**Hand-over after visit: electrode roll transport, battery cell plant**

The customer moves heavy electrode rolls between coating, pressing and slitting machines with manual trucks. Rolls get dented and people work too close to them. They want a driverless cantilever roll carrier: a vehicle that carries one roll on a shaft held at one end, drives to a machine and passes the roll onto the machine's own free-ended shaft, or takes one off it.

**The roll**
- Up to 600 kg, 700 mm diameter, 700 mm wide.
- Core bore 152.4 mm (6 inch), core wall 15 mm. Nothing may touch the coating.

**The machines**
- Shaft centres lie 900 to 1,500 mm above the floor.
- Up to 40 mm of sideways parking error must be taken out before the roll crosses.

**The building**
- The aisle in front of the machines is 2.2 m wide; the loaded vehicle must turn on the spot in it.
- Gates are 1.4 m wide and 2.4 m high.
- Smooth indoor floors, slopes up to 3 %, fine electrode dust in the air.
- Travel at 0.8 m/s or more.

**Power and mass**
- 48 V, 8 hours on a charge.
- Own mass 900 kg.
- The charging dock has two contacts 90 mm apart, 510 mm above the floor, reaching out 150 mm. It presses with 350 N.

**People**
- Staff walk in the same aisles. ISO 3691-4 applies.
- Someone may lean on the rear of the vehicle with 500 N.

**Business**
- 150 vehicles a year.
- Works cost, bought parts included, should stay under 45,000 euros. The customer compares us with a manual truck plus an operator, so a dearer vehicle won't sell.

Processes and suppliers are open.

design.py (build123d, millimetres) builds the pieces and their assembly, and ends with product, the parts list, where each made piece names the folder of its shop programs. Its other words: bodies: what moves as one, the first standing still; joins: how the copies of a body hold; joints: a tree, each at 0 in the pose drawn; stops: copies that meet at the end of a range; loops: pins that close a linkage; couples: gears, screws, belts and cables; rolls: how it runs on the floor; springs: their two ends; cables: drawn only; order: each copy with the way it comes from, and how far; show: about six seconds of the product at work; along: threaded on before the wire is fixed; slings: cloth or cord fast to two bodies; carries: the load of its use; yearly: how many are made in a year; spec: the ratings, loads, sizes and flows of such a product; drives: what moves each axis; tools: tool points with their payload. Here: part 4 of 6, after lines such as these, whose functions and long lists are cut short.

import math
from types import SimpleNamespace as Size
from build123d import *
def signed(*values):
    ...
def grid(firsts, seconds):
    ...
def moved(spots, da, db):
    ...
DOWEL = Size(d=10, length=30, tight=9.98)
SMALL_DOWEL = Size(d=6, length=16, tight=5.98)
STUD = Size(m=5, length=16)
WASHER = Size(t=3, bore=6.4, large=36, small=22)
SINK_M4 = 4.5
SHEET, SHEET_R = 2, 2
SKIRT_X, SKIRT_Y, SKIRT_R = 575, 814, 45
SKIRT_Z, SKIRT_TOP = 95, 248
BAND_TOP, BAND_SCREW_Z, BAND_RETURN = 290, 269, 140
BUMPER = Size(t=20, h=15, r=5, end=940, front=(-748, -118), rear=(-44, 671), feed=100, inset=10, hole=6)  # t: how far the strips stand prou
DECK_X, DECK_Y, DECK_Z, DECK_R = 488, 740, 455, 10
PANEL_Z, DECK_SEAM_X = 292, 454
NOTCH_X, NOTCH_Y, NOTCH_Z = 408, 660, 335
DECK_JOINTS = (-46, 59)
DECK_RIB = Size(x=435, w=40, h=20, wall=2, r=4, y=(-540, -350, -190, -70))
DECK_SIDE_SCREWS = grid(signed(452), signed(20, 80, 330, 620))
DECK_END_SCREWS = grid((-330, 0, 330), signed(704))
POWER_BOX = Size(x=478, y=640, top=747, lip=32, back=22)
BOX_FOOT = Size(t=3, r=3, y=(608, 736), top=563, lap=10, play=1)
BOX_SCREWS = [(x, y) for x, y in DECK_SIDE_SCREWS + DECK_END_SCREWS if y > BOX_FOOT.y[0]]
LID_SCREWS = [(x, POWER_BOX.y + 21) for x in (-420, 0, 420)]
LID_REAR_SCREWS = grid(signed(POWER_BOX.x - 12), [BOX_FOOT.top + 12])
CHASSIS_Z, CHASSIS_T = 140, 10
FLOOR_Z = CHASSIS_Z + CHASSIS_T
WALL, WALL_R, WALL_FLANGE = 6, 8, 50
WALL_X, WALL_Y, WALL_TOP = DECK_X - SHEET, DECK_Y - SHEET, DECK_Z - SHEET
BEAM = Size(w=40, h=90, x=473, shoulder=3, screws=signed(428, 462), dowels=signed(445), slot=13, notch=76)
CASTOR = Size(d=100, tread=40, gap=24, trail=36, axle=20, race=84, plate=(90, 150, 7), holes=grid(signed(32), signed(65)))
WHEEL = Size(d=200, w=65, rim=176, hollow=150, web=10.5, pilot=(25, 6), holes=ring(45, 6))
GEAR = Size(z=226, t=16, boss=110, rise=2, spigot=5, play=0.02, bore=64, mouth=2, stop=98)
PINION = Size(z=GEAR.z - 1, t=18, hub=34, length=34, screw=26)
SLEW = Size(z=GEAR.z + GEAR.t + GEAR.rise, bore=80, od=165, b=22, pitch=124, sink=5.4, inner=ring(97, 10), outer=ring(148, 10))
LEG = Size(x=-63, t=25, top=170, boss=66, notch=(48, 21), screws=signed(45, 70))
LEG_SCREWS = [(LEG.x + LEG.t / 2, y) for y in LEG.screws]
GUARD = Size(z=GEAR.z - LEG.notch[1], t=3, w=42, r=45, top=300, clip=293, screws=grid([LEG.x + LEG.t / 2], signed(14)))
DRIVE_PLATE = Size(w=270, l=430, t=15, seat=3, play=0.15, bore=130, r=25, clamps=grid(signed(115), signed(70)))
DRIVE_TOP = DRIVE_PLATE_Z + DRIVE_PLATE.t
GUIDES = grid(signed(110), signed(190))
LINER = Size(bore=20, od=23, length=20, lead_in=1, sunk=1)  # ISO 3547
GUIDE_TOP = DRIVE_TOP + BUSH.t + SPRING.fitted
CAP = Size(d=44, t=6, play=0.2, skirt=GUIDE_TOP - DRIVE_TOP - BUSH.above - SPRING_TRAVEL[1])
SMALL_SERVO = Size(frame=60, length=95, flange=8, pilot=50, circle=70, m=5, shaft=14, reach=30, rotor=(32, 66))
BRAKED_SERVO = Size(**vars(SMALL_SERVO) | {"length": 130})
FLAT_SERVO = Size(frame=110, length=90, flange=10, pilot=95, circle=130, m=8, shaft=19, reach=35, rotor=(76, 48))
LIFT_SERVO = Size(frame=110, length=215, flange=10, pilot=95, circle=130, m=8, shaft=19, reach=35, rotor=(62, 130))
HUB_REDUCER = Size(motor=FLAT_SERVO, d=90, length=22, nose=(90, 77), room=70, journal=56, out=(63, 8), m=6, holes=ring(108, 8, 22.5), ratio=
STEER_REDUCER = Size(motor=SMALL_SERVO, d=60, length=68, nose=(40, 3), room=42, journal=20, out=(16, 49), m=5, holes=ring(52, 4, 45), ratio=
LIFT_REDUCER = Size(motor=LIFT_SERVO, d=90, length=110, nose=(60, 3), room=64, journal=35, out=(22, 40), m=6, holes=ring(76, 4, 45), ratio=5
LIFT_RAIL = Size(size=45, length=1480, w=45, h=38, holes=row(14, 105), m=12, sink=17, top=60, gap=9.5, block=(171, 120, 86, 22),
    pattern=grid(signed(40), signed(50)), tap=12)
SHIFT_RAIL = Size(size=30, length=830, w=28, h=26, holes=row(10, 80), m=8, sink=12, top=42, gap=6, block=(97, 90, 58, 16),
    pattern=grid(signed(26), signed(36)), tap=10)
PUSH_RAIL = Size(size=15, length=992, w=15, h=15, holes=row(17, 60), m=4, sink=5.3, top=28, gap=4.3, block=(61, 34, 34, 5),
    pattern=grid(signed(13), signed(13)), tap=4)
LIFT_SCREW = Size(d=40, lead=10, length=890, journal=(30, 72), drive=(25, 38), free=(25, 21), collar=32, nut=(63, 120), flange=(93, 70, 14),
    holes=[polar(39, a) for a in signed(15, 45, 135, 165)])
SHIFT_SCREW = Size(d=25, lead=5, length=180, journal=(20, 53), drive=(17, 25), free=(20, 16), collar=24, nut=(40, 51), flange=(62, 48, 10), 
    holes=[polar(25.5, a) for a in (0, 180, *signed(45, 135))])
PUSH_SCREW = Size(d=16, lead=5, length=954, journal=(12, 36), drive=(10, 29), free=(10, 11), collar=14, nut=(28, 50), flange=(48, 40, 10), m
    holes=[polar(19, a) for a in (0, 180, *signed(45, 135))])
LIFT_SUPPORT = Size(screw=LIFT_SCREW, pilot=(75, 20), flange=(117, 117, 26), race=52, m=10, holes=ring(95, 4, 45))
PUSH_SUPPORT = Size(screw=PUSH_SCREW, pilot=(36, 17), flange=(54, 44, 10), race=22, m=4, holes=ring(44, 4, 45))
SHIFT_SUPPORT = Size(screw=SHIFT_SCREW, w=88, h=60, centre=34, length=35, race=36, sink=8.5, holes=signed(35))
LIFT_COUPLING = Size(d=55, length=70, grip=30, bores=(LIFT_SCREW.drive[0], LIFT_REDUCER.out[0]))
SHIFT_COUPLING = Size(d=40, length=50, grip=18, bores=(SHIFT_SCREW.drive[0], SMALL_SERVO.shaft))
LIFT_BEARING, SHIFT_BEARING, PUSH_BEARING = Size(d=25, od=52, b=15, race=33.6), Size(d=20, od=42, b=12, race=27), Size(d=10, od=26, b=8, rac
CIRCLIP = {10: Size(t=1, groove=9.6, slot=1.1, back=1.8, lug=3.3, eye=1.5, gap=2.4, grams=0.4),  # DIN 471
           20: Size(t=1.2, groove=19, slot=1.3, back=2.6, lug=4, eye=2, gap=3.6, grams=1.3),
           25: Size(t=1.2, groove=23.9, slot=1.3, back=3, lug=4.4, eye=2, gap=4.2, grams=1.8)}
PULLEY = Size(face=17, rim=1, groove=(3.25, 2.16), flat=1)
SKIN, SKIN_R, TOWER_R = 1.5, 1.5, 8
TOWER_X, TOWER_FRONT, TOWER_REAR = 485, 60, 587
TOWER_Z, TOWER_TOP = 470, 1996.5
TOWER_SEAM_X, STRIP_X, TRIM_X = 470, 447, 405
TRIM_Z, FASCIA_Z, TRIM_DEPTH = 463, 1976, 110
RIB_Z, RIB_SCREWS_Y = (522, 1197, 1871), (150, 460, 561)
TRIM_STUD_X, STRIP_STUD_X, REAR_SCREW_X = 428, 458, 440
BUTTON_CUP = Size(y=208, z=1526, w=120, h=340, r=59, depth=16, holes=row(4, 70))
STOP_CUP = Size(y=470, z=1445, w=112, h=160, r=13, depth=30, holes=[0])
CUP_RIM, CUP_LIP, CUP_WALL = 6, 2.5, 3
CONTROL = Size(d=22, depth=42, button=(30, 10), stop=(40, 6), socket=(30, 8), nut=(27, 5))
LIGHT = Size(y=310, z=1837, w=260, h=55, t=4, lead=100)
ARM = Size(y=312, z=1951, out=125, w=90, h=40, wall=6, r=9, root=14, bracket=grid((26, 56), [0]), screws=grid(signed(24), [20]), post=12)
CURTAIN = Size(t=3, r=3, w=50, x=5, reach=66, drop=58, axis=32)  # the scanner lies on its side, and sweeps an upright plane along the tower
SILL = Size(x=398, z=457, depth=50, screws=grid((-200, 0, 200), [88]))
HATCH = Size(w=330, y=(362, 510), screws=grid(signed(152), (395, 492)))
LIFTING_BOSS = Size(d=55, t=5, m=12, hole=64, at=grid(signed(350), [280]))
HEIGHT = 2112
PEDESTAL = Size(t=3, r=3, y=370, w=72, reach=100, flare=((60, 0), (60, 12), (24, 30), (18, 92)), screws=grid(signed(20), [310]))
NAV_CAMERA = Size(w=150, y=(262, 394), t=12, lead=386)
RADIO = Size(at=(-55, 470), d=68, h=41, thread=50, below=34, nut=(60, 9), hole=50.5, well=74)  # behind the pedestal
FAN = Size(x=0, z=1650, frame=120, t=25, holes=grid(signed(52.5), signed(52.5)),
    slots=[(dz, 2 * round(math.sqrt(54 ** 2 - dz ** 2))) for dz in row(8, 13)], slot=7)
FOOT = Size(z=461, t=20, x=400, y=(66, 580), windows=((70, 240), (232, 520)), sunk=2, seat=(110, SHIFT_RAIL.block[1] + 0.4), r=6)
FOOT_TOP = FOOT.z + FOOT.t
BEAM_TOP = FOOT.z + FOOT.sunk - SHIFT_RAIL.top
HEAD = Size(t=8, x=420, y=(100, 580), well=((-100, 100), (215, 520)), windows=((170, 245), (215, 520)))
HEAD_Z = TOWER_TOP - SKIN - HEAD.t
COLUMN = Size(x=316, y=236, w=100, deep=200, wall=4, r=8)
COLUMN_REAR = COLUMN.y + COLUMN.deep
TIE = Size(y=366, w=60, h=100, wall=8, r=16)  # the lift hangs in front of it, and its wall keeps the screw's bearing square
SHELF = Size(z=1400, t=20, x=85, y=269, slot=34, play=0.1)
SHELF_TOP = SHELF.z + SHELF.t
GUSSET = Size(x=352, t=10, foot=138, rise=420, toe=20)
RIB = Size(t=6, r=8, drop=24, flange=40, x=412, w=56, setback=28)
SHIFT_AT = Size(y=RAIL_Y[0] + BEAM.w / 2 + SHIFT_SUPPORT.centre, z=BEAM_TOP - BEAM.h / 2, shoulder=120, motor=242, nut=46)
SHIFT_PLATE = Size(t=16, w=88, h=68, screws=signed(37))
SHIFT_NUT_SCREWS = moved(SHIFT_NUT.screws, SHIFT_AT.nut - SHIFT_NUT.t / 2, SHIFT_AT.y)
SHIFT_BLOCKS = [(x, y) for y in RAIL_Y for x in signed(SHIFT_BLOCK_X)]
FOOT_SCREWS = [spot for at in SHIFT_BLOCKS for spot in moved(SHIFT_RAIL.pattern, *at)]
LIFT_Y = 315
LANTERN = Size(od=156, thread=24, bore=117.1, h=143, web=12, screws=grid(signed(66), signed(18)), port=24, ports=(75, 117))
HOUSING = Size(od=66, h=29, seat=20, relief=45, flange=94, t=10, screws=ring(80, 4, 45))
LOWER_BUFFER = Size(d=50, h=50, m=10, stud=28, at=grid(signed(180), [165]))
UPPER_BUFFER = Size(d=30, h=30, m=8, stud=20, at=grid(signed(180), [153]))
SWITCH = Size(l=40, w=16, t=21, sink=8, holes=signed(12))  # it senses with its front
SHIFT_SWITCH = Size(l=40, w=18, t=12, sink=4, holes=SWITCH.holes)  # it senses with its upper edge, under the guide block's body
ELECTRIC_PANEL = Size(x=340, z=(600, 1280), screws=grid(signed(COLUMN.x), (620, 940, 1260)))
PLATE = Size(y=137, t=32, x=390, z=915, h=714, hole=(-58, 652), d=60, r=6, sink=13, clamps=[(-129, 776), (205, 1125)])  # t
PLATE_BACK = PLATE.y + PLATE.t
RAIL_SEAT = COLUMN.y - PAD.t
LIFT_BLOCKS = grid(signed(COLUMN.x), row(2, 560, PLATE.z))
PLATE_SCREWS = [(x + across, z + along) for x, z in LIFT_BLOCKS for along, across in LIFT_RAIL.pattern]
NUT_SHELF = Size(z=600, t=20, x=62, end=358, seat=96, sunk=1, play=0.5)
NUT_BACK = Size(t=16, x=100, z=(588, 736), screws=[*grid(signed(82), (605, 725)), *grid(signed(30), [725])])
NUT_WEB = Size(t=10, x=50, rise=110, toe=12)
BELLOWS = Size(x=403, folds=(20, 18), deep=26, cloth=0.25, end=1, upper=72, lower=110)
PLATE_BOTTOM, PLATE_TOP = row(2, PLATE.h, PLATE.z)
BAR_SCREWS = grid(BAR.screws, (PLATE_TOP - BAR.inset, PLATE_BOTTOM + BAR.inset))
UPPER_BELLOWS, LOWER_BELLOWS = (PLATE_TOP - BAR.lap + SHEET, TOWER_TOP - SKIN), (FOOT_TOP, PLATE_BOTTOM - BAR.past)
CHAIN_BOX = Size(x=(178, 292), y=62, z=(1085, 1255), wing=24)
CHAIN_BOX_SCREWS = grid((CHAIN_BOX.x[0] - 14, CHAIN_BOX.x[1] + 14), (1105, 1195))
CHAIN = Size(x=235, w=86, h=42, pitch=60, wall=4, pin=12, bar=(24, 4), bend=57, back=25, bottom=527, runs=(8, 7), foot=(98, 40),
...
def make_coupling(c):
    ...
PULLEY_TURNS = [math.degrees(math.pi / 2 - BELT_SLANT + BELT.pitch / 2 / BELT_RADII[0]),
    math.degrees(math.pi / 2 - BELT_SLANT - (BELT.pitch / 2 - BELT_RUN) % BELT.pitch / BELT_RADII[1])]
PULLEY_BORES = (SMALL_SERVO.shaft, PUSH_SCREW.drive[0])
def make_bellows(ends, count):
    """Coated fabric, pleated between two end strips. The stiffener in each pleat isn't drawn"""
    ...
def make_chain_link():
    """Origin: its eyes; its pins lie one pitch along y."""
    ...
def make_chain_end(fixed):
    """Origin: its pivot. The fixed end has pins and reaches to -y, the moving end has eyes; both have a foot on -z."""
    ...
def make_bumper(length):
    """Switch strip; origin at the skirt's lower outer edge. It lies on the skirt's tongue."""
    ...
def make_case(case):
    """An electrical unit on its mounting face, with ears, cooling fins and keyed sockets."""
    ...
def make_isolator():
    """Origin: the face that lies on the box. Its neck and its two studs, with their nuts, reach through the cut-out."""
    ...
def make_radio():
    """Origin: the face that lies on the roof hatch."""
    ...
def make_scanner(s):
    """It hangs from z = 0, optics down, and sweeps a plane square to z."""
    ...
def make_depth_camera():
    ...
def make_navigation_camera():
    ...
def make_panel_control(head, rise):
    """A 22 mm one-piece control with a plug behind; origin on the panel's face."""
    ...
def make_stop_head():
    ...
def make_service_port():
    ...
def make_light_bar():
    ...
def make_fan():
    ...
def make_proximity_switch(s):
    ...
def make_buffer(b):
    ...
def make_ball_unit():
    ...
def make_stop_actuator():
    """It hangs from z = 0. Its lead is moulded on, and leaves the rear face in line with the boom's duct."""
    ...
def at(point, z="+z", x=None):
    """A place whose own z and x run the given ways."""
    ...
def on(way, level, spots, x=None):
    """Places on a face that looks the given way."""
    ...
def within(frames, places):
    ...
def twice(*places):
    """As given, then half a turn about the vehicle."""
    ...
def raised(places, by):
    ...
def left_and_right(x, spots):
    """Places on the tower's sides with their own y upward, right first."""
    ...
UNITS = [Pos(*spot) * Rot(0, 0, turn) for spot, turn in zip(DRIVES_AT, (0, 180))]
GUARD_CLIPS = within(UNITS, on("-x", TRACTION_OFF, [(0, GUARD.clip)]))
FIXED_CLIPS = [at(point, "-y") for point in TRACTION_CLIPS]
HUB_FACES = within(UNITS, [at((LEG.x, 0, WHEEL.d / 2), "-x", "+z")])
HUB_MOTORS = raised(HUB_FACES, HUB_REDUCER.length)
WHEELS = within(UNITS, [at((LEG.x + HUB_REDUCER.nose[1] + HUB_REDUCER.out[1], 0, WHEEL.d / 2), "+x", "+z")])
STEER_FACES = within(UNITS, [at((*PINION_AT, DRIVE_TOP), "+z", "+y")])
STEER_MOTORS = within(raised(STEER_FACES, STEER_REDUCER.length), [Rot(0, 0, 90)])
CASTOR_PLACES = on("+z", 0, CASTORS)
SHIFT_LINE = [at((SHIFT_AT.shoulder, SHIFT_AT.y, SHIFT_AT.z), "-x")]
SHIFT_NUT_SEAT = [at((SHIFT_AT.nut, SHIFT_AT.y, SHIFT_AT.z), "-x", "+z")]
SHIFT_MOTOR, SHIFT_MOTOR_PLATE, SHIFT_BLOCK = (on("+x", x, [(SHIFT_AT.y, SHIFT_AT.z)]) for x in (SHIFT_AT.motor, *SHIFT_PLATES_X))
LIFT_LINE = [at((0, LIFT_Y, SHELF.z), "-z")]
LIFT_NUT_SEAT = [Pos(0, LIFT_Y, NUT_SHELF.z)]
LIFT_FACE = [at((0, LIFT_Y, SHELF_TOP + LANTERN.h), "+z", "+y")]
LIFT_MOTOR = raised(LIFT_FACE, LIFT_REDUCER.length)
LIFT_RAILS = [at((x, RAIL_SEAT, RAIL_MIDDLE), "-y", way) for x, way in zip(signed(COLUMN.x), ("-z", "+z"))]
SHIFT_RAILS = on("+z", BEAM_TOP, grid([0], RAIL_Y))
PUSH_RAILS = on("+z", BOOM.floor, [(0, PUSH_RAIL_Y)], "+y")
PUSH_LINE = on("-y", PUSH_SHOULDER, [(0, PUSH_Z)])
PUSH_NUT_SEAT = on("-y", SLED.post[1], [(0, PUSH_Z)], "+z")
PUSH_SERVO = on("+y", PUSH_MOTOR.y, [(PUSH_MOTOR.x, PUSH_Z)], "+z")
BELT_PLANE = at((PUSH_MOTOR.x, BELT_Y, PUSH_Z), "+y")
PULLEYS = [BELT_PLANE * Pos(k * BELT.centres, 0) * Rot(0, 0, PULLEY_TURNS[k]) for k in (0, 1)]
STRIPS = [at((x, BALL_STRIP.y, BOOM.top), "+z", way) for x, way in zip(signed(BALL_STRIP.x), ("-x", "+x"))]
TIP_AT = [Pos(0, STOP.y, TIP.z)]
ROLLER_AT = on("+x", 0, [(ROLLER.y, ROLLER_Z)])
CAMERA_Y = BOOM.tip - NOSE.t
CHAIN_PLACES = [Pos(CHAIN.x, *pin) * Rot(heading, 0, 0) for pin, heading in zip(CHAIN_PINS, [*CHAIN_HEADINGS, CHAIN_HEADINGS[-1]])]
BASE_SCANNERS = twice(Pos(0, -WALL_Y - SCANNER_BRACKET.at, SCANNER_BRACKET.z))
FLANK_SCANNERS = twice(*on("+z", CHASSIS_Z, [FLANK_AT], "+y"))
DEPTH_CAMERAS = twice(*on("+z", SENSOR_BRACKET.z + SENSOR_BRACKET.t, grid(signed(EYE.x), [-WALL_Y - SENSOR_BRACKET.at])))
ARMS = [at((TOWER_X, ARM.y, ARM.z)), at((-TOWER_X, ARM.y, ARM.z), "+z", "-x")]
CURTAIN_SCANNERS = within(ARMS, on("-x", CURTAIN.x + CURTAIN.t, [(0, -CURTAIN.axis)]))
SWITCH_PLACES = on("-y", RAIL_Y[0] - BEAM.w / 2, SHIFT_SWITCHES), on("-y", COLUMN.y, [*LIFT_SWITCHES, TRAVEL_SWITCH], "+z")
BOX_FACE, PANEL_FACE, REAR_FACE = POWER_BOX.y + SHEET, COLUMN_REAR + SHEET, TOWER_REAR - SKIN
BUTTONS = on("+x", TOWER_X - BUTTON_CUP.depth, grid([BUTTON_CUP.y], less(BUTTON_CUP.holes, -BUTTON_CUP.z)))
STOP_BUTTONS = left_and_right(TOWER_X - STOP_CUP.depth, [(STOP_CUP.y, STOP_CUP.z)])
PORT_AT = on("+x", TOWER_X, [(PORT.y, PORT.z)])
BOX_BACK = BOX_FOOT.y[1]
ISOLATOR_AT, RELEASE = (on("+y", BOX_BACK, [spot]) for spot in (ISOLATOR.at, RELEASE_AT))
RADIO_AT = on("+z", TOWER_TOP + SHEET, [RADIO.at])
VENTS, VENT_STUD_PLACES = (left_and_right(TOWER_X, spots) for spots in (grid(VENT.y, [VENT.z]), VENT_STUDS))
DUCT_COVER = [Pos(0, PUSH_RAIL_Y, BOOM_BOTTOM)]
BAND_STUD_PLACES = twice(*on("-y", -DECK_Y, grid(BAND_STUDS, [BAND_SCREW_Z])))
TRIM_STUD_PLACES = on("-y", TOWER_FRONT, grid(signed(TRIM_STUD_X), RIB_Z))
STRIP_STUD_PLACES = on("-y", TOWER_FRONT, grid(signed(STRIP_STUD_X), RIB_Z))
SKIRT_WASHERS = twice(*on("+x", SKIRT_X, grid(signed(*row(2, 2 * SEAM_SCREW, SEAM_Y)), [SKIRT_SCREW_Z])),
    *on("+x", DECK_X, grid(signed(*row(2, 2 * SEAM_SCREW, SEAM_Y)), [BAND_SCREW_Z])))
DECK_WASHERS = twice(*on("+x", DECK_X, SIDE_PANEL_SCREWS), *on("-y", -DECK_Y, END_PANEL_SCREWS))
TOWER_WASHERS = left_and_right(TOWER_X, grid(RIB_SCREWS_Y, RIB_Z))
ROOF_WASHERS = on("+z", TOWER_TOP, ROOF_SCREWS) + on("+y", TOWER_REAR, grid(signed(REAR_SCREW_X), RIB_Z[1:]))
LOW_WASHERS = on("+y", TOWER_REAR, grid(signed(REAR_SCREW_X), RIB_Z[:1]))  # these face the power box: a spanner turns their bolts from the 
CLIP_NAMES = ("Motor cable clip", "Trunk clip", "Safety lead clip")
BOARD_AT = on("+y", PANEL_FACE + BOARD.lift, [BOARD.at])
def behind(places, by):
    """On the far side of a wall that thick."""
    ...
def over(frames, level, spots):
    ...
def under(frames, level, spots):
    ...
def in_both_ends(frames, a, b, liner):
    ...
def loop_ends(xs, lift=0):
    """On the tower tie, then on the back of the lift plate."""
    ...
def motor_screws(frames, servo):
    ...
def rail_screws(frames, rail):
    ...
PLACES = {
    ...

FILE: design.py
    "Release socket nut": behind(RELEASE, BOX_FOOT.t),
    # covers of the base
    "Side skirt": twice(Pos(SKIRT_X, 0, SKIRT_Z)),
    "End skirt": twice(Pos(0, -SKIRT_Y, SKIRT_Z)),
    "End ledge": twice(Pos(0, -SKIRT_Y, SKIRT_TOP - SHEET)),
    "Corner band": twice(at((DECK_X, -NOTCH_Y, BAND_SCREW_Z)), at((DECK_X, NOTCH_Y, BAND_SCREW_Z), "-z")),
    "Deck side panel": twice(Pos(DECK_X, 0, PANEL_Z)),
    "Deck end panel": twice(Pos(0, -DECK_Y, PANEL_Z)),
    "Deck cover": [Pos(0, 0, WALL_TOP)],
    "Deck rib": on("+z", WALL_TOP, grid([0], DECK_RIB.y)),
    "Drive bay lid": [Pos(0, 0, WALL_TOP)],
    "Lid rib": [Pos(0, sum(DECK_JOINTS) / 2, WALL_TOP)],
    "Bay cover": [Pos(0, 0, WALL_TOP)],
    "Slot grommet": [Pos(0, 0, WALL_TOP)],
    "End bumper": twice(at((0, -SKIRT_Y, SKIRT_Z), "+z", "-y")),
    "Short bumper": twice(Pos(SKIRT_X, sum(BUMPER.front) / 2, SKIRT_Z)),
    "Long bumper": twice(Pos(SKIRT_X, sum(BUMPER.rear) / 2, SKIRT_Z)),
    "Band stud": behind(BAND_STUD_PLACES, 0),
    "Band nut": behind(BAND_STUD_PLACES, SHEET + WALL),
    "Skirt washer": SKIRT_WASHERS,
    "Deck washer": DECK_WASHERS,
    # side shift
    "Rail beam": SHIFT_RAILS,
    "Beam dowel": over(SHIFT_RAILS, -BEAM.h - DOWEL.length / 2, grid(BEAM.dowels, [0])),
    "Shift rail": SHIFT_RAILS,
    "Shift block": on("+z", BEAM_TOP, SHIFT_BLOCKS),
    "Shift ball screw": SHIFT_LINE,
    "Shift ball nut": SHIFT_NUT_SEAT,
    "Shift support": SHIFT_LINE,
    "Shift support races": SHIFT_LINE,
    "Shift lock nut": SHIFT_LINE,
    "Shift bearing inner ring": raised(SHIFT_LINE, SHIFT_SCREW.length),
    "Shift bearing outer ring": raised(SHIFT_LINE, SHIFT_SCREW.length),
    "Shift circlip": raised(SHIFT_LINE, SHIFT_SCREW.length + SHIFT_BEARING.b + RUN),
    "Shift bearing block": SHIFT_BLOCK,
    "Shift coupling": behind(SHIFT_LINE, SHIFT_SCREW.journal[1] + SHIFT_SCREW.drive[1] - SHIFT_COUPLING.grip),
    "Shift motor plate": SHIFT_MOTOR_PLATE,
    "Shift motor": SHIFT_MOTOR,
    "Shift rotor": SHIFT_MOTOR,
    "Shift nut bracket": [Pos(SHIFT_AT.nut, SHIFT_AT.y, SHIFT_AT.z)],
    "Shift switch": SWITCH_PLACES[0],
    # tower
    "Tower foot": [Pos(0, 0, FOOT.z)],
    "Column": on("+z", FOOT_TOP, grid(signed(COLUMN.x), [COLUMN.y])),
    "Rail pad": LIFT_RAILS,
    "Tower tie": [Pos(0, TIE.y + TIE.w / 2, SHELF.z - TIE.h / 2)],
    "Bearing shelf": [Pos(0, LIFT_Y, SHELF.z)],
    "Head plate": [Pos(0, 0, HEAD_Z)],
    "Lifting boss": on("+z", HEAD_Z + HEAD.t, LIFTING_BOSS.at),
    "Arm post": ARMS,
    "Tower gusset": on("+z", FOOT_TOP, grid(signed(GUSSET.x), [COLUMN_REAR])),
    "Front gusset": on("+z", FOOT_TOP, grid(signed(COLUMN.x + (COLUMN.w + GUSSET.t) / 2), [COLUMN.y])),
    "Cover rib": [at((side * (TOWER_X - SKIN), 0, z), *ways) for side, ways in ((1, ("+z", "+x")), (-1, ("-z", "-x"))) for z in RIB_Z],
    "Lift rail": LIFT_RAILS,
    "Lift ball screw": LIFT_LINE,
    "Lift key": LIFT_LINE,
    "Lift support": LIFT_LINE,
    "Lift support races": LIFT_LINE,
    "Lift lock nut": LIFT_LINE,
    "Lift bearing inner ring": raised(LIFT_LINE, LIFT_SCREW.length),
    "Lift bearing outer ring": raised(LIFT_LINE, LIFT_SCREW.length),
    "Lift circlip": raised(LIFT_LINE, LIFT_SCREW.length + LIFT_BEARING.b + RUN),
    "Foot bearing housing": [Pos(0, LIFT_Y, FOOT_TOP)],
    "Lift coupling": behind(LIFT_LINE, LIFT_SCREW.journal[1] + LIFT_SCREW.drive[1] - LIFT_COUPLING.grip),
    "Lift lantern": [Pos(0, LIFT_Y, SHELF_TOP)],
    "Lift reducer": LIFT_FACE,
    "Lift reducer input": LIFT_FACE,
    "Lift reducer output": within(LIFT_FACE, [Rot(0, 0, -90)]),
    "Lift motor": LIFT_MOTOR,
    "Lift rotor": LIFT_MOTOR,
    "Lower buffer": on("+z", FOOT_TOP, LOWER_BUFFER.at),
    "Lift switch": SWITCH_PLACES[1][:2],
    "Travel switch": SWITCH_PLACES[1][2:],
    "Electrical panel": [Pos(0, COLUMN_REAR, ELECTRIC_PANEL.z[0])],
    "Lift servo drive": on("+y", PANEL_FACE, [LIFT_DRIVE_AT]),
    "Pusher servo drive": on("+y", PANEL_FACE, [PUSH_DRIVE_AT]),
    "Converter": on("+y", PANEL_FACE, [CONVERTER.at]),
    "Vehicle controller": on("+y", PANEL_FACE, [CONTROLLER.at]),
    "Safety controller": on("+y", PANEL_FACE, [SAFETY.at]),
    "IO board": BOARD_AT,
    "Panel clinch nut": on("-y", COLUMN_REAR, ear_holes(PANEL_DEVICES)),
    "Board standoff": over(BOARD_AT, -BOARD.lift - SHEET, BOARD.holes),
    # covers of the tower
    "Right tower panel": [Pos(TOWER_X, 0, TOWER_Z)],
    "Left tower panel": [Pos(-TOWER_X, 0, TOWER_Z)],
    "Rear cover": [Pos(0, REAR_FACE, TOWER_Z)],
    "Roof": [Pos(0, 0, TOWER_TOP)],
    "Roof hatch": [Pos(0, 0, TOWER_TOP)],
    "Grommet": [Pos(0, NAV_CAMERA.lead, TOWER_TOP + SHEET)],
    "Pedestal": [Pos(0, PEDESTAL.y, TOWER_TOP + SHEET)],
    "Navigation camera": [Pos(0, 0, HEIGHT - NAV_CAMERA.t)],
    "Radio": RADIO_AT,
    "Radio nut": behind(RADIO_AT, SHEET),
    "Right trim": [Pos(TRIM_X, TOWER_FRONT, TRIM_Z)],
    "Left trim": [Pos(-TRIM_X, TOWER_FRONT, TRIM_Z)],
    "Corner strip": on("+z", TRIM_Z, grid(signed(STRIP_STUD_X), [TOWER_FRONT])),
    "Trim stud": behind(TRIM_STUD_PLACES, 0),
    "Strip stud": behind(STRIP_STUD_PLACES, 0),
    "Trim nut": behind(TRIM_STUD_PLACES + STRIP_STUD_PLACES, SKIN + RIB.t),
    "Sill": [Pos(0, TOWER_FRONT, FOOT_TOP)],
    "Button cup": on("+x", TOWER_X, [(BUTTON_CUP.y, BUTTON_CUP.z)]),
    "Stop cup": left_and_right(TOWER_X, [(STOP_CUP.y, STOP_CUP.z)]),
    "Push button": BUTTONS,
    "Stop button": STOP_BUTTONS,
    "Stop button head": raised(STOP_BUTTONS, CONTROL.stop[1]),
    "Service port": PORT_AT,
    "Button nut": behind(BUTTONS, CUP_WALL),
    "Stop button nut": behind(STOP_BUTTONS, CUP_WALL),
    "Port nut": behind(PORT_AT, SKIN),
    "Light bar": left_and_right(TOWER_X, [(LIGHT.y, LIGHT.z)]),
    "Vent stud": behind(VENT_STUD_PLACES, 0),
    "Vent guard": behind(VENTS, SKIN),
    "Vent nut": behind(VENT_STUD_PLACES, 2 * SKIN),
    "Vent filter": behind(VENTS, 2 * SKIN),
    "Scanner arm": ARMS,
    "Curtain bracket": ARMS,

    "Panel grommet": left_and_right(TOWER_X, [(ARM.y, ARM.z - CURTAIN.axis)]),
    "Curtain scanner": CURTAIN_SCANNERS,
    "Fan": on("-y", REAR_FACE, [(FAN.x, FAN.z)]),
    "Tower washer": TOWER_WASHERS,
    "Roof washer": ROOF_WASHERS,
    "Rear cover washer": LOW_WASHERS,
    # lift carriage
    "Lift block": on("-y", RAIL_SEAT, LIFT_BLOCKS, "+z"),
    "Lift plate": [Pos(0, PLATE.y, PLATE.z)],
    "Upper buffer": on("+z", PLATE_TOP, UPPER_BUFFER.at),
    "Lift ball nut": LIFT_NUT_SEAT,
    "Nut bracket shelf": LIFT_NUT_SEAT,
    "Nut bracket back": [Pos(0, PLATE_BACK, NUT_SHELF.z)],
    "Nut bracket web": on("+z", NUT_SHELF.z + NUT_SHELF.t - NUT_SHELF.sunk, grid(signed(NUT_WEB.x), [PLATE_BACK + NUT_BACK.t])),
    "Upper bellows bar": [Pos(0, PLATE.y, PLATE_TOP)],
    "Lower bellows bar": [at((0, PLATE.y, PLATE_BOTTOM), "-z", "-x")],
    "Upper bellows": [Pos(0, BELLOWS.upper, UPPER_BELLOWS[0])],
    "Lower bellows": [Pos(0, BELLOWS.lower, LOWER_BELLOWS[0])],
    "Junction box": on("+y", PLATE_BACK, [JUNCTION.at]),
    **{name: loop_ends([x]) for name, (_, x) in zip(CLIP_NAMES, LOOPS)},
    "Boom lead clip": on("+y", PLATE_BACK, BOOM_CLIPS),
    "Chain box": [Pos(0, PLATE.y, CHAIN_BOX.z[0])],
    "Chain clinch nut": on("-y", CHAIN_BOX.y, CHAIN_FIXED_SCREWS),
    "Chain fixed end": CHAIN_PLACES[:1],
    "Chain link": CHAIN_PLACES[:-1],
    "Chain moving end": [CHAIN_PLACES[-1] * Rot(0, 180, 0)],
    # boom
    "Boom cheek": on("+z", AXIS_Z, grid(signed(CHEEK_X), [PLATE.y])),
    "Boom floor": [Pos(0, PLATE.y, BOOM.floor)],
    "Duct cover": DUCT_COVER,
    "Boom dowel": on("+y", PLATE.y - DOWEL.length / 2, BOOM_DOWELS),
    "Ball strip": STRIPS,
    "Ball unit": over(STRIPS, BALL_STRIP.t - BALL_UNIT.seat, grid([0], BALL_STRIP.balls)),
    "Tip block": TIP_AT,
    "Tip dowel": on("+z", BOOM.top - SMALL_DOWEL.length / 2, TIP.dowels),
    "Tip roller": ROLLER_AT,
    "Roller bush": in_both_ends(ROLLER_AT, *span(ROLLER.w), ROLLER.bush),
    "Roller axle": raised(ROLLER_AT, -ROLLER.axle[1] / 2),
    "Stop actuator": TIP_AT,
    "Stop actuator rod": TIP_AT,
    "Stop pin": [Pos(0, STOP.y, STOP.z[0])],
    "Nose": [Pos(0, BOOM.tip, AXIS_Z)],
    "Nose edge": on("-y", CAMERA_Y - NOSE.out, [(0, AXIS_Z - NOSE.drop)]),
    "Docking camera": [Pos(0, CAMERA_Y, AXIS_Z)],
    # pusher
    "Pusher rail": PUSH_RAILS,
    "Pusher block": on("+z", BOOM.floor, grid([0], SLED.blocks), "+y"),
    "Pusher ball screw": within(PUSH_LINE, [Rot(0, 0, -PULLEY_TURNS[1])]),
    "Pusher ball nut": PUSH_NUT_SEAT,
    "Pusher support": PUSH_LINE,
    "Pusher support races": PUSH_LINE,
    "Pusher lock nut": PUSH_LINE,
    "Pusher bearing inner ring": raised(PUSH_LINE, PUSH_SCREW.length),
    "Pusher bearing outer ring": raised(PUSH_LINE, PUSH_SCREW.length),
    "Pusher circlip": raised(PUSH_LINE, PUSH_SCREW.length + PUSH_BEARING.b + RUN),
    "Pusher carriage": [Pos(0, SLED.post[1], PUSH_Z)],
    "Pusher neck": [Pos(0, PUSHER_BACK, PUSHER.z)],
    "Pusher plate": [Pos(0, PUSHER.y, PUSHER.z)],
    "Pusher pad": [Pos(0, PUSHER_PAD.y[0], PUSHER_PAD.z)],
    "Chain cover": [Pos(CHAIN.x, PUSHER.y, CHAIN_COVER.z[0])],
    "Moving end nut": on("+y", PUSHER_BACK + CHAIN.bar[1], CHAIN_MOVING_SCREWS),
    "Roll sensor": on("+y", PUSHER.y + ROLL_SENSOR.sunk, [PUSHER.sensor]),
    "Sensor nut": on("+y", PUSHER_BACK, [PUSHER.sensor]),
    "Pusher motor plate": on("+y", PUSH_MOTOR.y - PUSH_MOTOR.t, [(PUSH_MOTOR.x, PUSH_Z)]),
    "Motor spacer": on("+y", PLATE_BACK, PUSH_POSTS),
    "Pusher motor": PUSH_SERVO,
    "Pusher rotor": within(PUSH_SERVO, [Rot(0, 0, 90 + PULLEY_TURNS[0])]),
    "Motor pulley": PULLEYS[:1],
    "Screw pulley": PULLEYS[1:],
    "Toothed belt": [BELT_PLANE],
}

CAP_SCREW, BUTTON_SCREW, SUNK_SCREW, SET_SCREW, HEX_BOLT = "ISO4762", "ISO7380", "ISO10642", "ISO4026", "ISO4017"
SCREWS = {  # standard, thread, length, places
    "Castor screw": (CAP_SCREW, 8, 16, under(CASTOR_PLACES, CHASSIS_Z - CASTOR.plate[2], CASTOR.holes)),
    "Post screw": (CAP_SCREW, 12, 25, under(UNITS, CHASSIS_Z, GUIDES)),
    "Spring cap screw": (CAP_SCREW, 10, 20, over(UNITS, GUIDE_TOP + CAP.t, GUIDES)),
    "Leg screw": (SUNK_SCREW, 10, 30, over(UNITS, GEAR.z + GEAR.t, LEG_SCREWS)),
    "Guard screw": (BUTTON_SCREW, 4, 10, over(UNITS, GUARD.z + GUARD.t, GUARD.screws)),
    "Guard clip screw": (BUTTON_SCREW, 4, 6, over(GUARD_CLIPS, CLIP.legs, [(TRACTION_TAIL, 0)])),
    "Traction clip screw": (BUTTON_SCREW, 4, 8, over(FIXED_CLIPS, CLIP.legs, [(TRACTION_TAIL, 0)])),
    "Inner ring screw": (CAP_SCREW, 5, 25, over(UNITS, SLEW.z + SLEW.b - SLEW.sink, SLEW.inner)),
    "Outer ring screw": (CAP_SCREW, 5, 25, over(UNITS, DRIVE_TOP, SLEW.outer)),
    "Hub reducer screw": (CAP_SCREW, 6, 35, under(HUB_FACES, -LEG.t, HUB_REDUCER.holes)),
    "Traction motor screw": (CAP_SCREW, 8, 25, motor_screws(HUB_MOTORS, FLAT_SERVO)),
    "Wheel screw": (CAP_SCREW, 8, 25, over(WHEELS, WHEEL.web, WHEEL.holes)),
    "Steering reducer screw": (CAP_SCREW, 5, 25, under(STEER_FACES, -DRIVE_PLATE.t, STEER_REDUCER.holes)),
    "Steering motor screw": (CAP_SCREW, 5, 20, motor_screws(STEER_MOTORS, SMALL_SERVO)),
    "Pinion set screw": (SET_SCREW, 5, 8, within(PLACES["Steering pinion"], on("-x", -STEER_REDUCER.out[0] / 2 - 8, [(0, PINION.screw)]))),
    "Battery screw": (CAP_SCREW, BATTERY.m, 12, on("+z", FLOOR_Z + EAR.t, ear_holes([(BATTERY, BATTERY.at)]))),
    "Floor unit screw": (CAP_SCREW, 4, 12, on("+z", FLOOR_Z + EAR.t, ear_holes(FLOOR_DEVICES))),
    "Sensor bracket screw": (CAP_SCREW, 5, 10, twice(*on("-y", -WALL_Y - SENSOR_BRACKET.t, BRACKET_SCREWS))),
    "Base scanner screw": (CAP_SCREW, SCANNER.m, 10, over(BASE_SCANNERS, SCANNER_BRACKET.t, SCANNER.holes)),
    "Flank scanner screw": (CAP_SCREW, SCANNER.m, 16, over(FLANK_SCANNERS, CHASSIS_T, SCANNER.holes)),
    "Depth camera screw": (CAP_SCREW, 4, 10, under(DEPTH_CAMERAS, -SENSOR_BRACKET.t, LIDAR.holes)),
    "Speaker screw": (CAP_SCREW, 4, 10, on("-y", -WALL_Y - EAR.t, SPEAKER_SCREWS)),
    "Box unit screw": (CAP_SCREW, 4, 8, on("+y", BOX_FACE + EAR.t, ear_holes(BOX_DEVICES))),
    "Charging contact screw": (CAP_SCREW, 4, 8, on("+y", BOX_BACK + EAR.t, ear_holes(UPSTAND_DEVICES))),
    "Isolator screw": (CAP_SCREW, 4, 12, over(ISOLATOR_AT, ISOLATOR.ear, ISOLATOR.holes)),
    "Power box screw": (BUTTON_SCREW, 6, 12, on("+z", DECK_Z + BOX_FOOT.t, BOX_SCREWS)),
    "Lid screw": (BUTTON_SCREW, 4, 8, on("+z", POWER_BOX.top, LID_SCREWS) + on("+y", DECK_Y, LID_REAR_SCREWS)),
    "Deck screw": (BUTTON_SCREW, 6, 10, on("+z", DECK_Z, [spot for spot in DECK_SIDE_SCREWS + DECK_END_SCREWS if spot not in BOX_SCREWS])),
    "Skirt screw": (BUTTON_SCREW, 6, 12, raised(SKIRT_WASHERS, WASHER.t)),
    "Deck panel screw": (BUTTON_SCREW, 6, 12, raised(DECK_WASHERS, WASHER.t)),
    "Beam screw": (CAP_SCREW, 12, 110, over(SHIFT_RAILS, 0, grid(BEAM.screws, [0]))),
    "Shift rail screw": (CAP_SCREW, 8, 30, rail_screws(SHIFT_RAILS, SHIFT_RAIL)),
    "Shift support screw": (CAP_SCREW, 8, 70,
        within(SHIFT_LINE, on("+x", SHIFT_SUPPORT.h - SHIFT_SUPPORT.centre - SHIFT_SUPPORT.sink, grid(SHIFT_SUPPORT.holes, [-SHIFT_SUPPORT.length / 2])))),
    "Shift plate screw": (CAP_SCREW, 6, 80,
        within(SHIFT_MOTOR_PLATE + SHIFT_BLOCK, on("+x", SHIFT_PLATE.h - SHIFT_SUPPORT.centre, grid(SHIFT_PLATE.screws, [SHIFT_PLATE.t / 2])))),
    "Shift motor screw": (CAP_SCREW, 5, 20, motor_screws(SHIFT_MOTOR, SMALL_SERVO)),
    "Shift nut screw": (CAP_SCREW, 6, 20, under(SHIFT_NUT_SEAT, -SHIFT_SCREW.flange[2], SHIFT_SCREW.holes)),
    "Shift switch screw": (CAP_SCREW, 4, 16, over(SWITCH_PLACES[0], SHIFT_SWITCH.t - SHIFT_SWITCH.sink, grid(SHIFT_SWITCH.holes, [0]))),
    "Foot screw": (CAP_SCREW, 10, 30, on("+z", FOOT_TOP, FOOT_SCREWS)),
    "Shift bracket screw": (SUNK_SCREW, 8, 35, on("+z", FOOT_TOP, SHIFT_NUT_SCREWS)),
    "Lift rail screw": (CAP_SCREW, 12, 35, rail_screws(LIFT_RAILS, LIFT_RAIL)),
    "Lift support screw": (CAP_SCREW, 10, 45, under(LIFT_LINE, -support_length(LIFT_SUPPORT), LIFT_SUPPORT.holes)),
    "Housing screw": (CAP_SCREW, 6, 20, over(PLACES["Foot bearing housing"], HOUSING.t, HOUSING.screws)),
    "Lantern screw": (CAP_SCREW, 8, 40, under(PLACES["Lift lantern"], -SHELF.t, LANTERN.screws)),
    "Lift reducer screw": (CAP_SCREW, 6, 25, under(LIFT_FACE, -LANTERN.web, LIFT_REDUCER.holes)),
    "Lift motor screw": (CAP_SCREW, 8, 25, motor_screws(LIFT_MOTOR, LIFT_SERVO)),
    "Lift switch screw": (CAP_SCREW, 4, 20, over(SWITCH_PLACES[1], SWITCH.t - SWITCH.sink, grid(SWITCH.holes, [0]))),
    "Electrical panel screw": (BUTTON_SCREW, 4, 8, on("+y", PANEL_FACE, ELECTRIC_PANEL.screws)),
    "Panel unit screw": (CAP_SCREW, 4, 8, on("+y", PANEL_FACE + EAR.t, ear_holes(PANEL_DEVICES))),
    "Board screw": (CAP_SCREW, 3, 8, over(BOARD_AT, BOARD.t, BOARD.holes)),
    "Tower panel screw": (BUTTON_SCREW, 6, 12, raised(TOWER_WASHERS, WASHER.t)),
    "Roof screw": (BUTTON_SCREW, 6, 12, raised(ROOF_WASHERS, WASHER.t)),
    "Rear cover bolt": (HEX_BOLT, 6, 12, raised(LOW_WASHERS, WASHER.t)),
    "Hatch screw": (BUTTON_SCREW, 6, 12, on("+z", TOWER_TOP + SHEET, HATCH.screws)),
    "Navigation camera screw": (CAP_SCREW, 4, 10, on("-z", HEIGHT - NAV_CAMERA.t - PEDESTAL.t, PEDESTAL.screws)),
    "Sill screw": (BUTTON_SCREW, 5, 10, on("+z", FOOT_TOP + SKIN, SILL.screws)),
    "Arm screw": (CAP_SCREW, 6, 25, within(ARMS, on("+x", ARM.root, ARM.screws))),
    "Curtain bracket screw": (CAP_SCREW, 4, 10, over(ARMS, ARM.wall, ARM.bracket)),
    "Curtain scanner screw": (CAP_SCREW, 4, 10, over(CURTAIN_SCANNERS, CURTAIN.t, LIDAR.holes)),
    "Fan screw": (BUTTON_SCREW, 4, 12, on("+y", TOWER_REAR, moved(FAN.holes, FAN.x, FAN.z))),
    "Lift plate screw": (CAP_SCREW, 12, 30, on("-y", PLATE.y + PLATE.sink, PLATE_SCREWS)),
    "Lift nut screw": (CAP_SCREW, 8, 30, under(LIFT_NUT_SEAT, -LIFT_SCREW.flange[2], LIFT_SCREW.holes)),
    "Nut bracket screw": (CAP_SCREW, 10, 30, on("+y", PLATE_BACK + NUT_BACK.t, NUT_BACK.screws)),
    "Bellows bar screw": (BUTTON_SCREW, 5, 10, on("-y", PLATE.y - SHEET, BAR_SCREWS)),
    "Junction box screw": (CAP_SCREW, 4, 10, on("+y", PLATE_BACK + EAR.t, ear_holes([(JUNCTION, JUNCTION.at)]))),
    "Clip screw": (BUTTON_SCREW, 4, 8, loop_ends(CLIP_SCREWS, CLIP.legs)),
    "Boom clip screw": (BUTTON_SCREW, 4, 8, on("+y", PLATE_BACK + CLIP.legs, BOOM_CLIP_SCREWS)),
    "Chain box screw": (BUTTON_SCREW, 5, 10, on("-y", PLATE.y - SHEET, CHAIN_BOX_SCREWS)),
    "Fixed end screw": (BUTTON_SCREW, 4, 8, on("+y", CHAIN_BOX.y + SHEET + CHAIN.bar[1], CHAIN_FIXED_SCREWS)),
    "Moving end screw": (BUTTON_SCREW, 4, 25, on("-y", PUSHER.y - SHEET, CHAIN_MOVING_SCREWS)),
    "Boom screw": (CAP_SCREW, 12, 55, on("+y", PLATE_BACK, BOOM_SCREWS)),
    "Duct screw": (BUTTON_SCREW, 4, 8, under(DUCT_COVER, -SKIN, grid([0], DUCT.screws))),
    "Strip screw": (CAP_SCREW, 4, 16, over(STRIPS, BALL_STRIP.t - SINK_M4, STRIP_SCREWS)),
    "Tip block screw": (CAP_SCREW, 6, 20, on("+z", BOOM.top + TIP.ears[1] - TIP.sink, TIP.screws)),
    "Axle set screw": (SET_SCREW, 4, 5, on("+z", ROLLER_Z + ROLLER.axle[0] / 2 + 5, grid(ROLLER.screws, [ROLLER.y]))),
    "Actuator screw": (CAP_SCREW, 4, 10, under(TIP_AT, -ACTUATOR.t, ACTUATOR.holes)),
    "Nose screw": (CAP_SCREW, 5, 25, on("-y", CAMERA_Y, moved(NOSE.screws, 0, AXIS_Z))),
    "Docking camera screw": (CAP_SCREW, 4, 16, on("+y", BOOM.tip - SINK_M4, moved(CAMERA.screws, 0, AXIS_Z))),
    "Pusher rail screw": (CAP_SCREW, 4, 16, rail_screws(PUSH_RAILS, PUSH_RAIL)),
    "Pusher block screw": (BUTTON_SCREW, 4, 12, on("+z", SLED.z + SLED.t, SLED_SCREWS[0])),
    "Rear block screw": (BUTTON_SCREW, 4, 20, on("+z", SLED.z + SLED.step[1], SLED_SCREWS[1])),
    "Pusher nut screw": (CAP_SCREW, 5, 20, under(PUSH_NUT_SEAT, -PUSH_SCREW.flange[2], PUSH_SCREW.holes)),
    "Pusher support screw": (CAP_SCREW, 4, 16, under(PUSH_LINE, -support_length(PUSH_SUPPORT), PUSH_SUPPORT.holes)),
    "Neck screw": (CAP_SCREW, 8, 25, on("-x", -NECK.t / 2, grid([sum(SLED.post) / 2], SLED.screws))),
    "Motor plate screw": (CAP_SCREW, 6, 70, on("+y", PUSH_MOTOR.y, PUSH_POSTS)),
    "Pusher motor screw": (CAP_SCREW, 5, 16, motor_screws(PUSH_SERVO, SMALL_SERVO)),
    "Motor pulley screw": (SET_SCREW, 5, 8, within(PULLEYS[:1], on("+x", PULLEY_BORES[0] / 2 - PULLEY.flat + 8, ORIGIN))),
    "Screw pulley screw": (SET_SCREW, 5, 16, within(PULLEYS[1:], on("+x", PULLEY_BORES[1] / 2 - PULLEY.flat + 16, ORIGIN))),
}
PLACES |= {name: screw[-1] for name, screw in SCREWS.items()}


def placed(name, piece):
    return [place * piece for place in PLACES[name]]


def screwed(name):
    return placed(name, make_screw(*SCREWS[name][:3]))


if __name__ == "__main__":
    assembly = Compound(children=[
        *placed("Chassis plate", make_chassis_plate()),  # Chassis plate
        *placed("Side wall", make_side_wall()),  # Side wall
        *placed("End wall", make_end_wall()),  # End wall
        *placed("Cross wall", make_cross_wall()),  # Cross wall
        *placed("Castor rib", make_castor_rib()),  # Castor rib
        *placed("Beam post", make_beam_post()),  # Beam post
        *placed("Skirt bracket", make_skirt_bracket()),  # Skirt bracket
        *placed("Castor plate", make_castor_plate()),  # Castor plate
        *placed("Castor fork", make_castor_fork()),  # Castor fork
        *placed("Castor wheel", make_castor_wheels()),  # Castor wheel
        *placed("Guide post", make_guide_post()),  # Guide post
        *placed("Suspension spring", make_suspension_spring()),  # Suspension spring
        *placed("Spring cap", make_spring_cap()),  # Spring cap
        *placed("Drive plate", make_drive_plate()),  # Drive plate
        *placed("Guide bush", make_guide_bush()),  # Guide bush
        *placed("Guide liner", make_liner(LINER)),  # Guide liner
        *placed("Steering stop", make_dowel()),  # Steering stop
        *placed("Slewing outer ring", make_slewing_ring(True)),  # Slewing outer ring
        *placed("Slewing inner ring", make_slewing_ring(False)),  # Slewing inner ring
        *placed("Steering gear", make_steering_gear()),  # Steering gear
        *placed("Steering dowel", make_dowel()),  # Steering dowel
        *placed("Steering pinion", make_steering_pinion()),  # Steering pinion
        *placed("Steering reducer", make_reducer(STEER_REDUCER)),  # Steering reducer
        *placed("Steering reducer input", make_reducer_input(STEER_REDUCER)),  # Steering reducer input
        *placed("Steering reducer output", make_reducer_output(STEER_REDUCER)),  # Steering reducer output
        *placed("Steering motor", make_servo(SMALL_SERVO)),  # Steering motor
        *placed("Steering rotor", make_rotor(SMALL_SERVO)),  # Steering rotor
        *placed("Wheel leg", make_wheel_leg()),  # Wheel leg
        *placed("Cable guard", make_cable_guard()),  # Cable guard
        *placed("Guard clip", make_cable_clip(TRACTION)),  # Guard clip
        *placed("Traction clip", make_cable_clip(TRACTION)),  # Traction clip
        *placed("Hub reducer", make_reducer(HUB_REDUCER)),  # Hub reducer
        *placed("Hub reducer input", make_reducer_input(HUB_REDUCER)),  # Hub reducer input
        *placed("Hub reducer output", make_reducer_output(HUB_REDUCER)),  # Hub reducer output
        *placed("Traction motor", make_servo(FLAT_SERVO)),  # Traction motor
        *placed("Traction rotor", make_rotor(FLAT_SERVO)),  # Traction rotor
        *placed("Drive wheel", make_drive_wheel()),  # Drive wheel
        *placed("Drive tyre", make_drive_tyre()),  # Drive tyre
        *placed("Battery", make_case(BATTERY)),  # Battery
        *placed("Base servo drive", make_case(SERVO_DRIVE)),  # Base servo drive
        *placed("Signal hub", make_case(HUB)),  # Signal hub
        *placed("Code reader", make_case(READER)),  # Code reader
        *placed("Motion monitor", make_case(MONITOR)),  # Motion monitor
        *placed("Sensor bracket", make_sensor_bracket()),  # Sensor bracket
        *placed("Scanner bracket", make_scanner_bracket()),  # Scanner bracket
        *placed("Base scanner", make_scanner(SCANNER)),  # Base scanner
        *placed("Flank scanner", make_scanner(SCANNER)),  # Flank scanner
        *placed("Depth camera", make_depth_camera()),  # Depth camera
        *placed("Speaker", make_case(SPEAKER)),  # Speaker
        *placed("Box foot", make_box_foot()),  # Box foot
        *placed("Power box", make_power_box()),  # Power box
        *placed("Box clinch nut", make_clinch_nut()),  # Box clinch nut
        *placed("Power box lid", make_power_box_lid()),  # Power box lid
        *placed("Main fuse", make_case(FUSE)),  # Main fuse
        *placed("Control fuse", make_case(CONTROL_FUSE)),  # Control fuse
        *placed("Precharge relay", make_case(RELAY)),  # Precharge relay
        *placed("Contactor", make_case(CONTACTOR)),  # Contactor
        *placed("Precharge resistor", make_case(RESISTOR)),  # Precharge resistor
        *placed("Distribution block", make_case(BUSBAR)),  # Distribution block
        *placed("Charging contacts", make_case(CHARGER)),  # Charging contacts

        *placed("Charging socket", make_case(INLET)),  # Charging socket
        *placed("Isolator", make_isolator()),  # Isolator
        *placed("Brake release socket", make_panel_control(*CONTROL.socket)),  # Brake release socket
        *placed("Release socket nut", make_nut(CONTROL.d, *CONTROL.nut)),  # Release socket nut
        *placed("Side skirt", make_side_skirt()),  # Side skirt
        *placed("End skirt", make_end_skirt()),  # End skirt
        *placed("End ledge", make_end_ledge()),  # End ledge
        *placed("Corner band", make_corner_band()),  # Corner band
        *placed("Deck side panel", make_deck_side_panel()),  # Deck side panel
        *placed("Deck end panel", make_deck_end_panel()),  # Deck end panel
        *placed("Deck cover", make_deck_cover()),  # Deck cover
        *placed("Deck rib", make_deck_rib()),  # Deck rib
        *placed("Drive bay lid", make_drive_bay_lid()),  # Drive bay lid
        *placed("Lid rib", make_deck_rib()),  # Lid rib
        *placed("Bay cover", make_bay_cover()),  # Bay cover
        *placed("Slot grommet", make_slot_grommet()),  # Slot grommet
        *placed("End bumper", make_bumper(BUMPER.end)),  # End bumper
        *placed("Short bumper", make_bumper(BUMPER.front[1] - BUMPER.front[0])),  # Short bumper
        *placed("Long bumper", make_bumper(BUMPER.rear[1] - BUMPER.rear[0])),  # Long bumper
        *placed("Band stud", make_sleeve(STUD.m, 0, 0, STUD.length)),  # Band stud
        *placed("Band nut", make_lock_insert_nut()),  # Band nut
        *placed("Skirt washer", make_sleeve(WASHER.small, WASHER.bore, 0, WASHER.t)),  # Skirt washer
        *placed("Deck washer", make_sleeve(WASHER.large, WASHER.bore, 0, WASHER.t)),  # Deck washer
        *placed("Rail beam", make_rail_beam()),  # Rail beam
        *placed("Beam dowel", make_dowel()),  # Beam dowel
        *placed("Shift rail", make_rail(SHIFT_RAIL)),  # Shift rail
        *placed("Shift block", make_rail_block(SHIFT_RAIL)),  # Shift block
        *placed("Shift ball screw", make_ball_screw(SHIFT_SCREW, SHIFT_BEARING)),  # Shift ball screw
        *placed("Shift ball nut", make_ball_nut(SHIFT_SCREW)),  # Shift ball nut
        *placed("Shift support", make_support(SHIFT_SUPPORT)),  # Shift support
        *placed("Shift support races", make_support_races(SHIFT_SUPPORT)),  # Shift support races
        *placed("Shift lock nut", make_lock_nut(SHIFT_SUPPORT)),  # Shift lock nut
        *placed("Shift bearing inner ring", make_bearing_ring(SHIFT_BEARING, False)),  # Shift bearing inner ring
        *placed("Shift bearing outer ring", make_bearing_ring(SHIFT_BEARING, True)),  # Shift bearing outer ring
        *placed("Shift circlip", make_circlip(CIRCLIP[SHIFT_BEARING.d])),  # Shift circlip
        *placed("Shift bearing block", make_shift_bearing_block()),  # Shift bearing block
        *placed("Shift coupling", make_coupling(SHIFT_COUPLING)),  # Shift coupling
        *placed("Shift motor plate", make_shift_motor_plate()),  # Shift motor plate
        *placed("Shift motor", make_servo(BRAKED_SERVO)),  # Shift motor
        *placed("Shift rotor", make_rotor(BRAKED_SERVO)),  # Shift rotor
        *placed("Shift nut bracket", make_shift_nut_bracket()),  # Shift nut bracket
        *placed("Shift switch", make_proximity_switch(SHIFT_SWITCH)),  # Shift switch
        *placed("Tower foot", make_tower_foot()),  # Tower foot
        *placed("Column", make_column()),  # Column
        *placed("Rail pad", make_rail_pad()),  # Rail pad
        *placed("Tower tie", make_tower_tie()),  # Tower tie
        *placed("Bearing shelf", make_bearing_shelf()),  # Bearing shelf
        *placed("Head plate", make_head_plate()),  # Head plate
        *placed("Lifting boss", make_lifting_boss()),  # Lifting boss
        *placed("Arm post", make_arm_post()),  # Arm post
        *placed("Tower gusset", make_tower_gusset()),  # Tower gusset
        *placed("Front gusset", make_front_gusset()),  # Front gusset
        *placed("Cover rib", make_cover_rib()),  # Cover rib
        *placed("Lift rail", make_rail(LIFT_RAIL)),  # Lift rail
        *placed("Lift ball screw", make_ball_screw(LIFT_SCREW, LIFT_BEARING)),  # Lift ball screw
        *placed("Lift key", make_lift_key()),  # Lift key
        *placed("Lift support", make_support(LIFT_SUPPORT)),  # Lift support
        *placed("Lift support races", make_support_races(LIFT_SUPPORT)),  # Lift support races
        *placed("Lift lock nut", make_lock_nut(LIFT_SUPPORT)),  # Lift lock nut
        *placed("Lift bearing inner ring", make_bearing_ring(LIFT_BEARING, False)),  # Lift bearing inner ring
        *placed("Lift bearing outer ring", make_bearing_ring(LIFT_BEARING, True)),  # Lift bearing outer ring
        *placed("Lift circlip", make_circlip(CIRCLIP[LIFT_BEARING.d])),  # Lift circlip
        *placed("Foot bearing housing", make_foot_bearing_housing()),  # Foot bearing housing
        *placed("Lift coupling", make_coupling(LIFT_COUPLING)),  # Lift coupling
        *placed("Lift lantern", make_lift_lantern()),  # Lift lantern
        *placed("Lift reducer", make_reducer(LIFT_REDUCER)),  # Lift reducer
        *placed("Lift reducer input", make_reducer_input(LIFT_REDUCER)),  # Lift reducer input
        *placed("Lift reducer output", make_reducer_output(LIFT_REDUCER)),  # Lift reducer output
        *placed("Lift motor", make_servo(LIFT_SERVO)),  # Lift motor
        *placed("Lift rotor", make_rotor(LIFT_SERVO)),  # Lift rotor
        *placed("Lower buffer", make_buffer(LOWER_BUFFER)),  # Lower buffer
        *placed("Lift switch", make_proximity_switch(SWITCH)),  # Lift switch
        *placed("Travel switch", make_proximity_switch(SWITCH)),  # Travel switch
        *placed("Electrical panel", make_electrical_panel()),  # Electrical panel
        *placed("Panel clinch nut", make_clinch_nut()),  # Panel clinch nut
        *placed("Lift servo drive", make_case(LIFT_DRIVE)),  # Lift servo drive
        *placed("Pusher servo drive", make_case(SERVO_DRIVE)),  # Pusher servo drive
        *placed("Converter", make_case(CONVERTER)),  # Converter
        *placed("Vehicle controller", make_case(CONTROLLER)),  # Vehicle controller
        *placed("Safety controller", make_case(SAFETY)),  # Safety controller
        *placed("IO board", make_io_board()),  # IO board
        *placed("Board standoff", make_sleeve(BOARD.standoff, 3, 0, BOARD.lift + SHEET)),  # Board standoff
        *placed("Right tower panel", make_right_tower_panel()),  # Right tower panel
        *placed("Left tower panel", make_left_tower_panel()),  # Left tower panel
        *placed("Rear cover", make_rear_cover()),  # Rear cover
        *placed("Roof", make_roof()),  # Roof
        *placed("Roof hatch", make_roof_hatch()),  # Roof hatch
        *placed("Grommet", make_grommet()),  # Grommet
        *placed("Pedestal", make_pedestal()),  # Pedestal
        *placed("Navigation camera", make_navigation_camera()),  # Navigation camera
        *placed("Radio", make_radio()),  # Radio
        *placed("Radio nut", make_nut(RADIO.thread, *RADIO.nut)),  # Radio nut
        *placed("Right trim", make_right_trim()),  # Right trim
        *placed("Left trim", make_left_trim()),  # Left trim
        *placed("Corner strip", make_corner_strip()),  # Corner strip
        *placed("Trim stud", make_sleeve(STUD.m, 0, 0, STUD.length)),  # Trim stud
        *placed("Strip stud", make_sleeve(STUD.m, 0, 0, STUD.length)),  # Strip stud
        *placed("Trim nut", make_lock_insert_nut()),  # Trim nut
        *placed("Sill", make_sill()),  # Sill
        *placed("Button cup", make_button_cup()),  # Button cup
        *placed("Stop cup", make_stop_cup()),  # Stop cup
        *placed("Push button", make_panel_control(*CONTROL.button)),  # Push button
        *placed("Stop button", make_panel_control(*CONTROL.stop)),  # Stop button
        *placed("Stop button head", make_stop_head()),  # Stop button head
        *placed("Service port", make_service_port()),  # Service port
        *placed("Button nut", make_nut(CONTROL.d, *CONTROL.nut)),  # Button nut
        *placed("Stop button nut", make_nut(CONTROL.d, *CONTROL.nut)),  # Stop button nut
        *placed("Port nut", make_nut(CONTROL.d, *CONTROL.nut)),  # Port nut
        *placed("Light bar", make_light_bar()),  # Light bar
        *placed("Vent stud", make_sleeve(STUD.m, 0, 0, STUD.length)),  # Vent stud
        *placed("Vent guard", make_vent_guard()),  # Vent guard
        *placed("Vent nut", make_lock_insert_nut()),  # Vent nut
        *placed("Vent filter", make_vent_filter()),  # Vent filter
        *placed("Scanner arm", make_scanner_arm()),  # Scanner arm
        *placed("Curtain bracket", make_curtain_bracket()),  # Curtain bracket
        *placed("Panel grommet", make_grommet(SKIN)),  # Panel grommet
        *placed("Curtain scanner", make_scanner(LIDAR)),  # Curtain scanner
        *placed("Fan", make_fan()),  # Fan
        *placed("Tower washer", make_sleeve(WASHER.large, WASHER.bore, 0, WASHER.t)),  # Tower washer
        *placed("Roof washer", make_sleeve(WASHER.small, WASHER.bore, 0, WASHER.t)),  # Roof washer
        *placed("Rear cover washer", make_sleeve(WASHER.small, WASHER.bore, 0, WASHER.t)),  # Rear cover washer
        *placed("Lift block", make_rail_block(LIFT_RAIL)),  # Lift block
        *placed("Lift plate", make_lift_plate()),  # Lift plate
        *placed("Upper buffer", make_buffer(UPPER_BUFFER)),  # Upper buffer
        *placed("Lift ball nut", make_ball_nut(LIFT_SCREW)),  # Lift ball nut
        *placed("Nut bracket shelf", make_nut_bracket_shelf()),  # Nut bracket shelf
        *placed("Nut bracket back", make_nut_bracket_back()),  # Nut bracket back
        *placed("Nut bracket web", make_nut_bracket_web()),  # Nut bracket web
        *placed("Upper bellows bar", make_upper_bellows_bar()),  # Upper bellows bar
        *placed("Lower bellows bar", make_lower_bellows_bar()),  # Lower bellows bar
        *placed("Upper bellows", make_bellows(UPPER_BELLOWS, BELLOWS.folds[0])),  # Upper bellows
        *placed("Lower bellows", make_bellows(LOWER_BELLOWS, BELLOWS.folds[1])),  # Lower bellows
        *placed("Junction box", make_case(JUNCTION)),  # Junction box
        *placed("Motor cable clip", make_cable_clip(MOTOR)),  # Motor cable clip
        *placed("Trunk clip", make_cable_clip(TRUNK)),  # Trunk clip
        *placed("Safety lead clip", make_cable_clip(TRUNK)),  # Safety lead clip
        *placed("Boom lead clip", make_cable_clip(DATA)),  # Boom lead clip
        *placed("Chain box", make_chain_box()),  # Chain box
        *placed("Chain clinch nut", make_clinch_nut()),  # Chain clinch nut
        *placed("Chain fixed end", make_chain_end(True)),  # Chain fixed end
        *placed("Chain link", make_chain_link()),  # Chain link
        *placed("Chain moving end", make_chain_end(False)),  # Chain moving end
        *placed("Boom cheek", make_boom_cheek()),  # Boom cheek
        *placed("Boom floor", make_boom_floor()),  # Boom floor
        *placed("Duct cover", make_duct_cover()),  # Duct cover
        *placed("Boom dowel", make_dowel()),  # Boom dowel
        *placed("Ball strip", make_ball_strip()),  # Ball strip
        *placed("Ball unit", make_ball_unit()),  # Ball unit
        *placed("Tip block", make_tip_block()),  # Tip block
        *placed("Tip dowel", make_dowel(SMALL_DOWEL.d, SMALL_DOWEL.length)),  # Tip dowel
        *placed("Tip roller", make_tip_roller()),  # Tip roller
        *placed("Roller bush", make_liner(ROLLER.bush)),  # Roller bush
        *placed("Roller axle", make_dowel(*ROLLER.axle)),  # Roller axle
        *placed("Stop actuator", make_stop_actuator()),  # Stop actuator
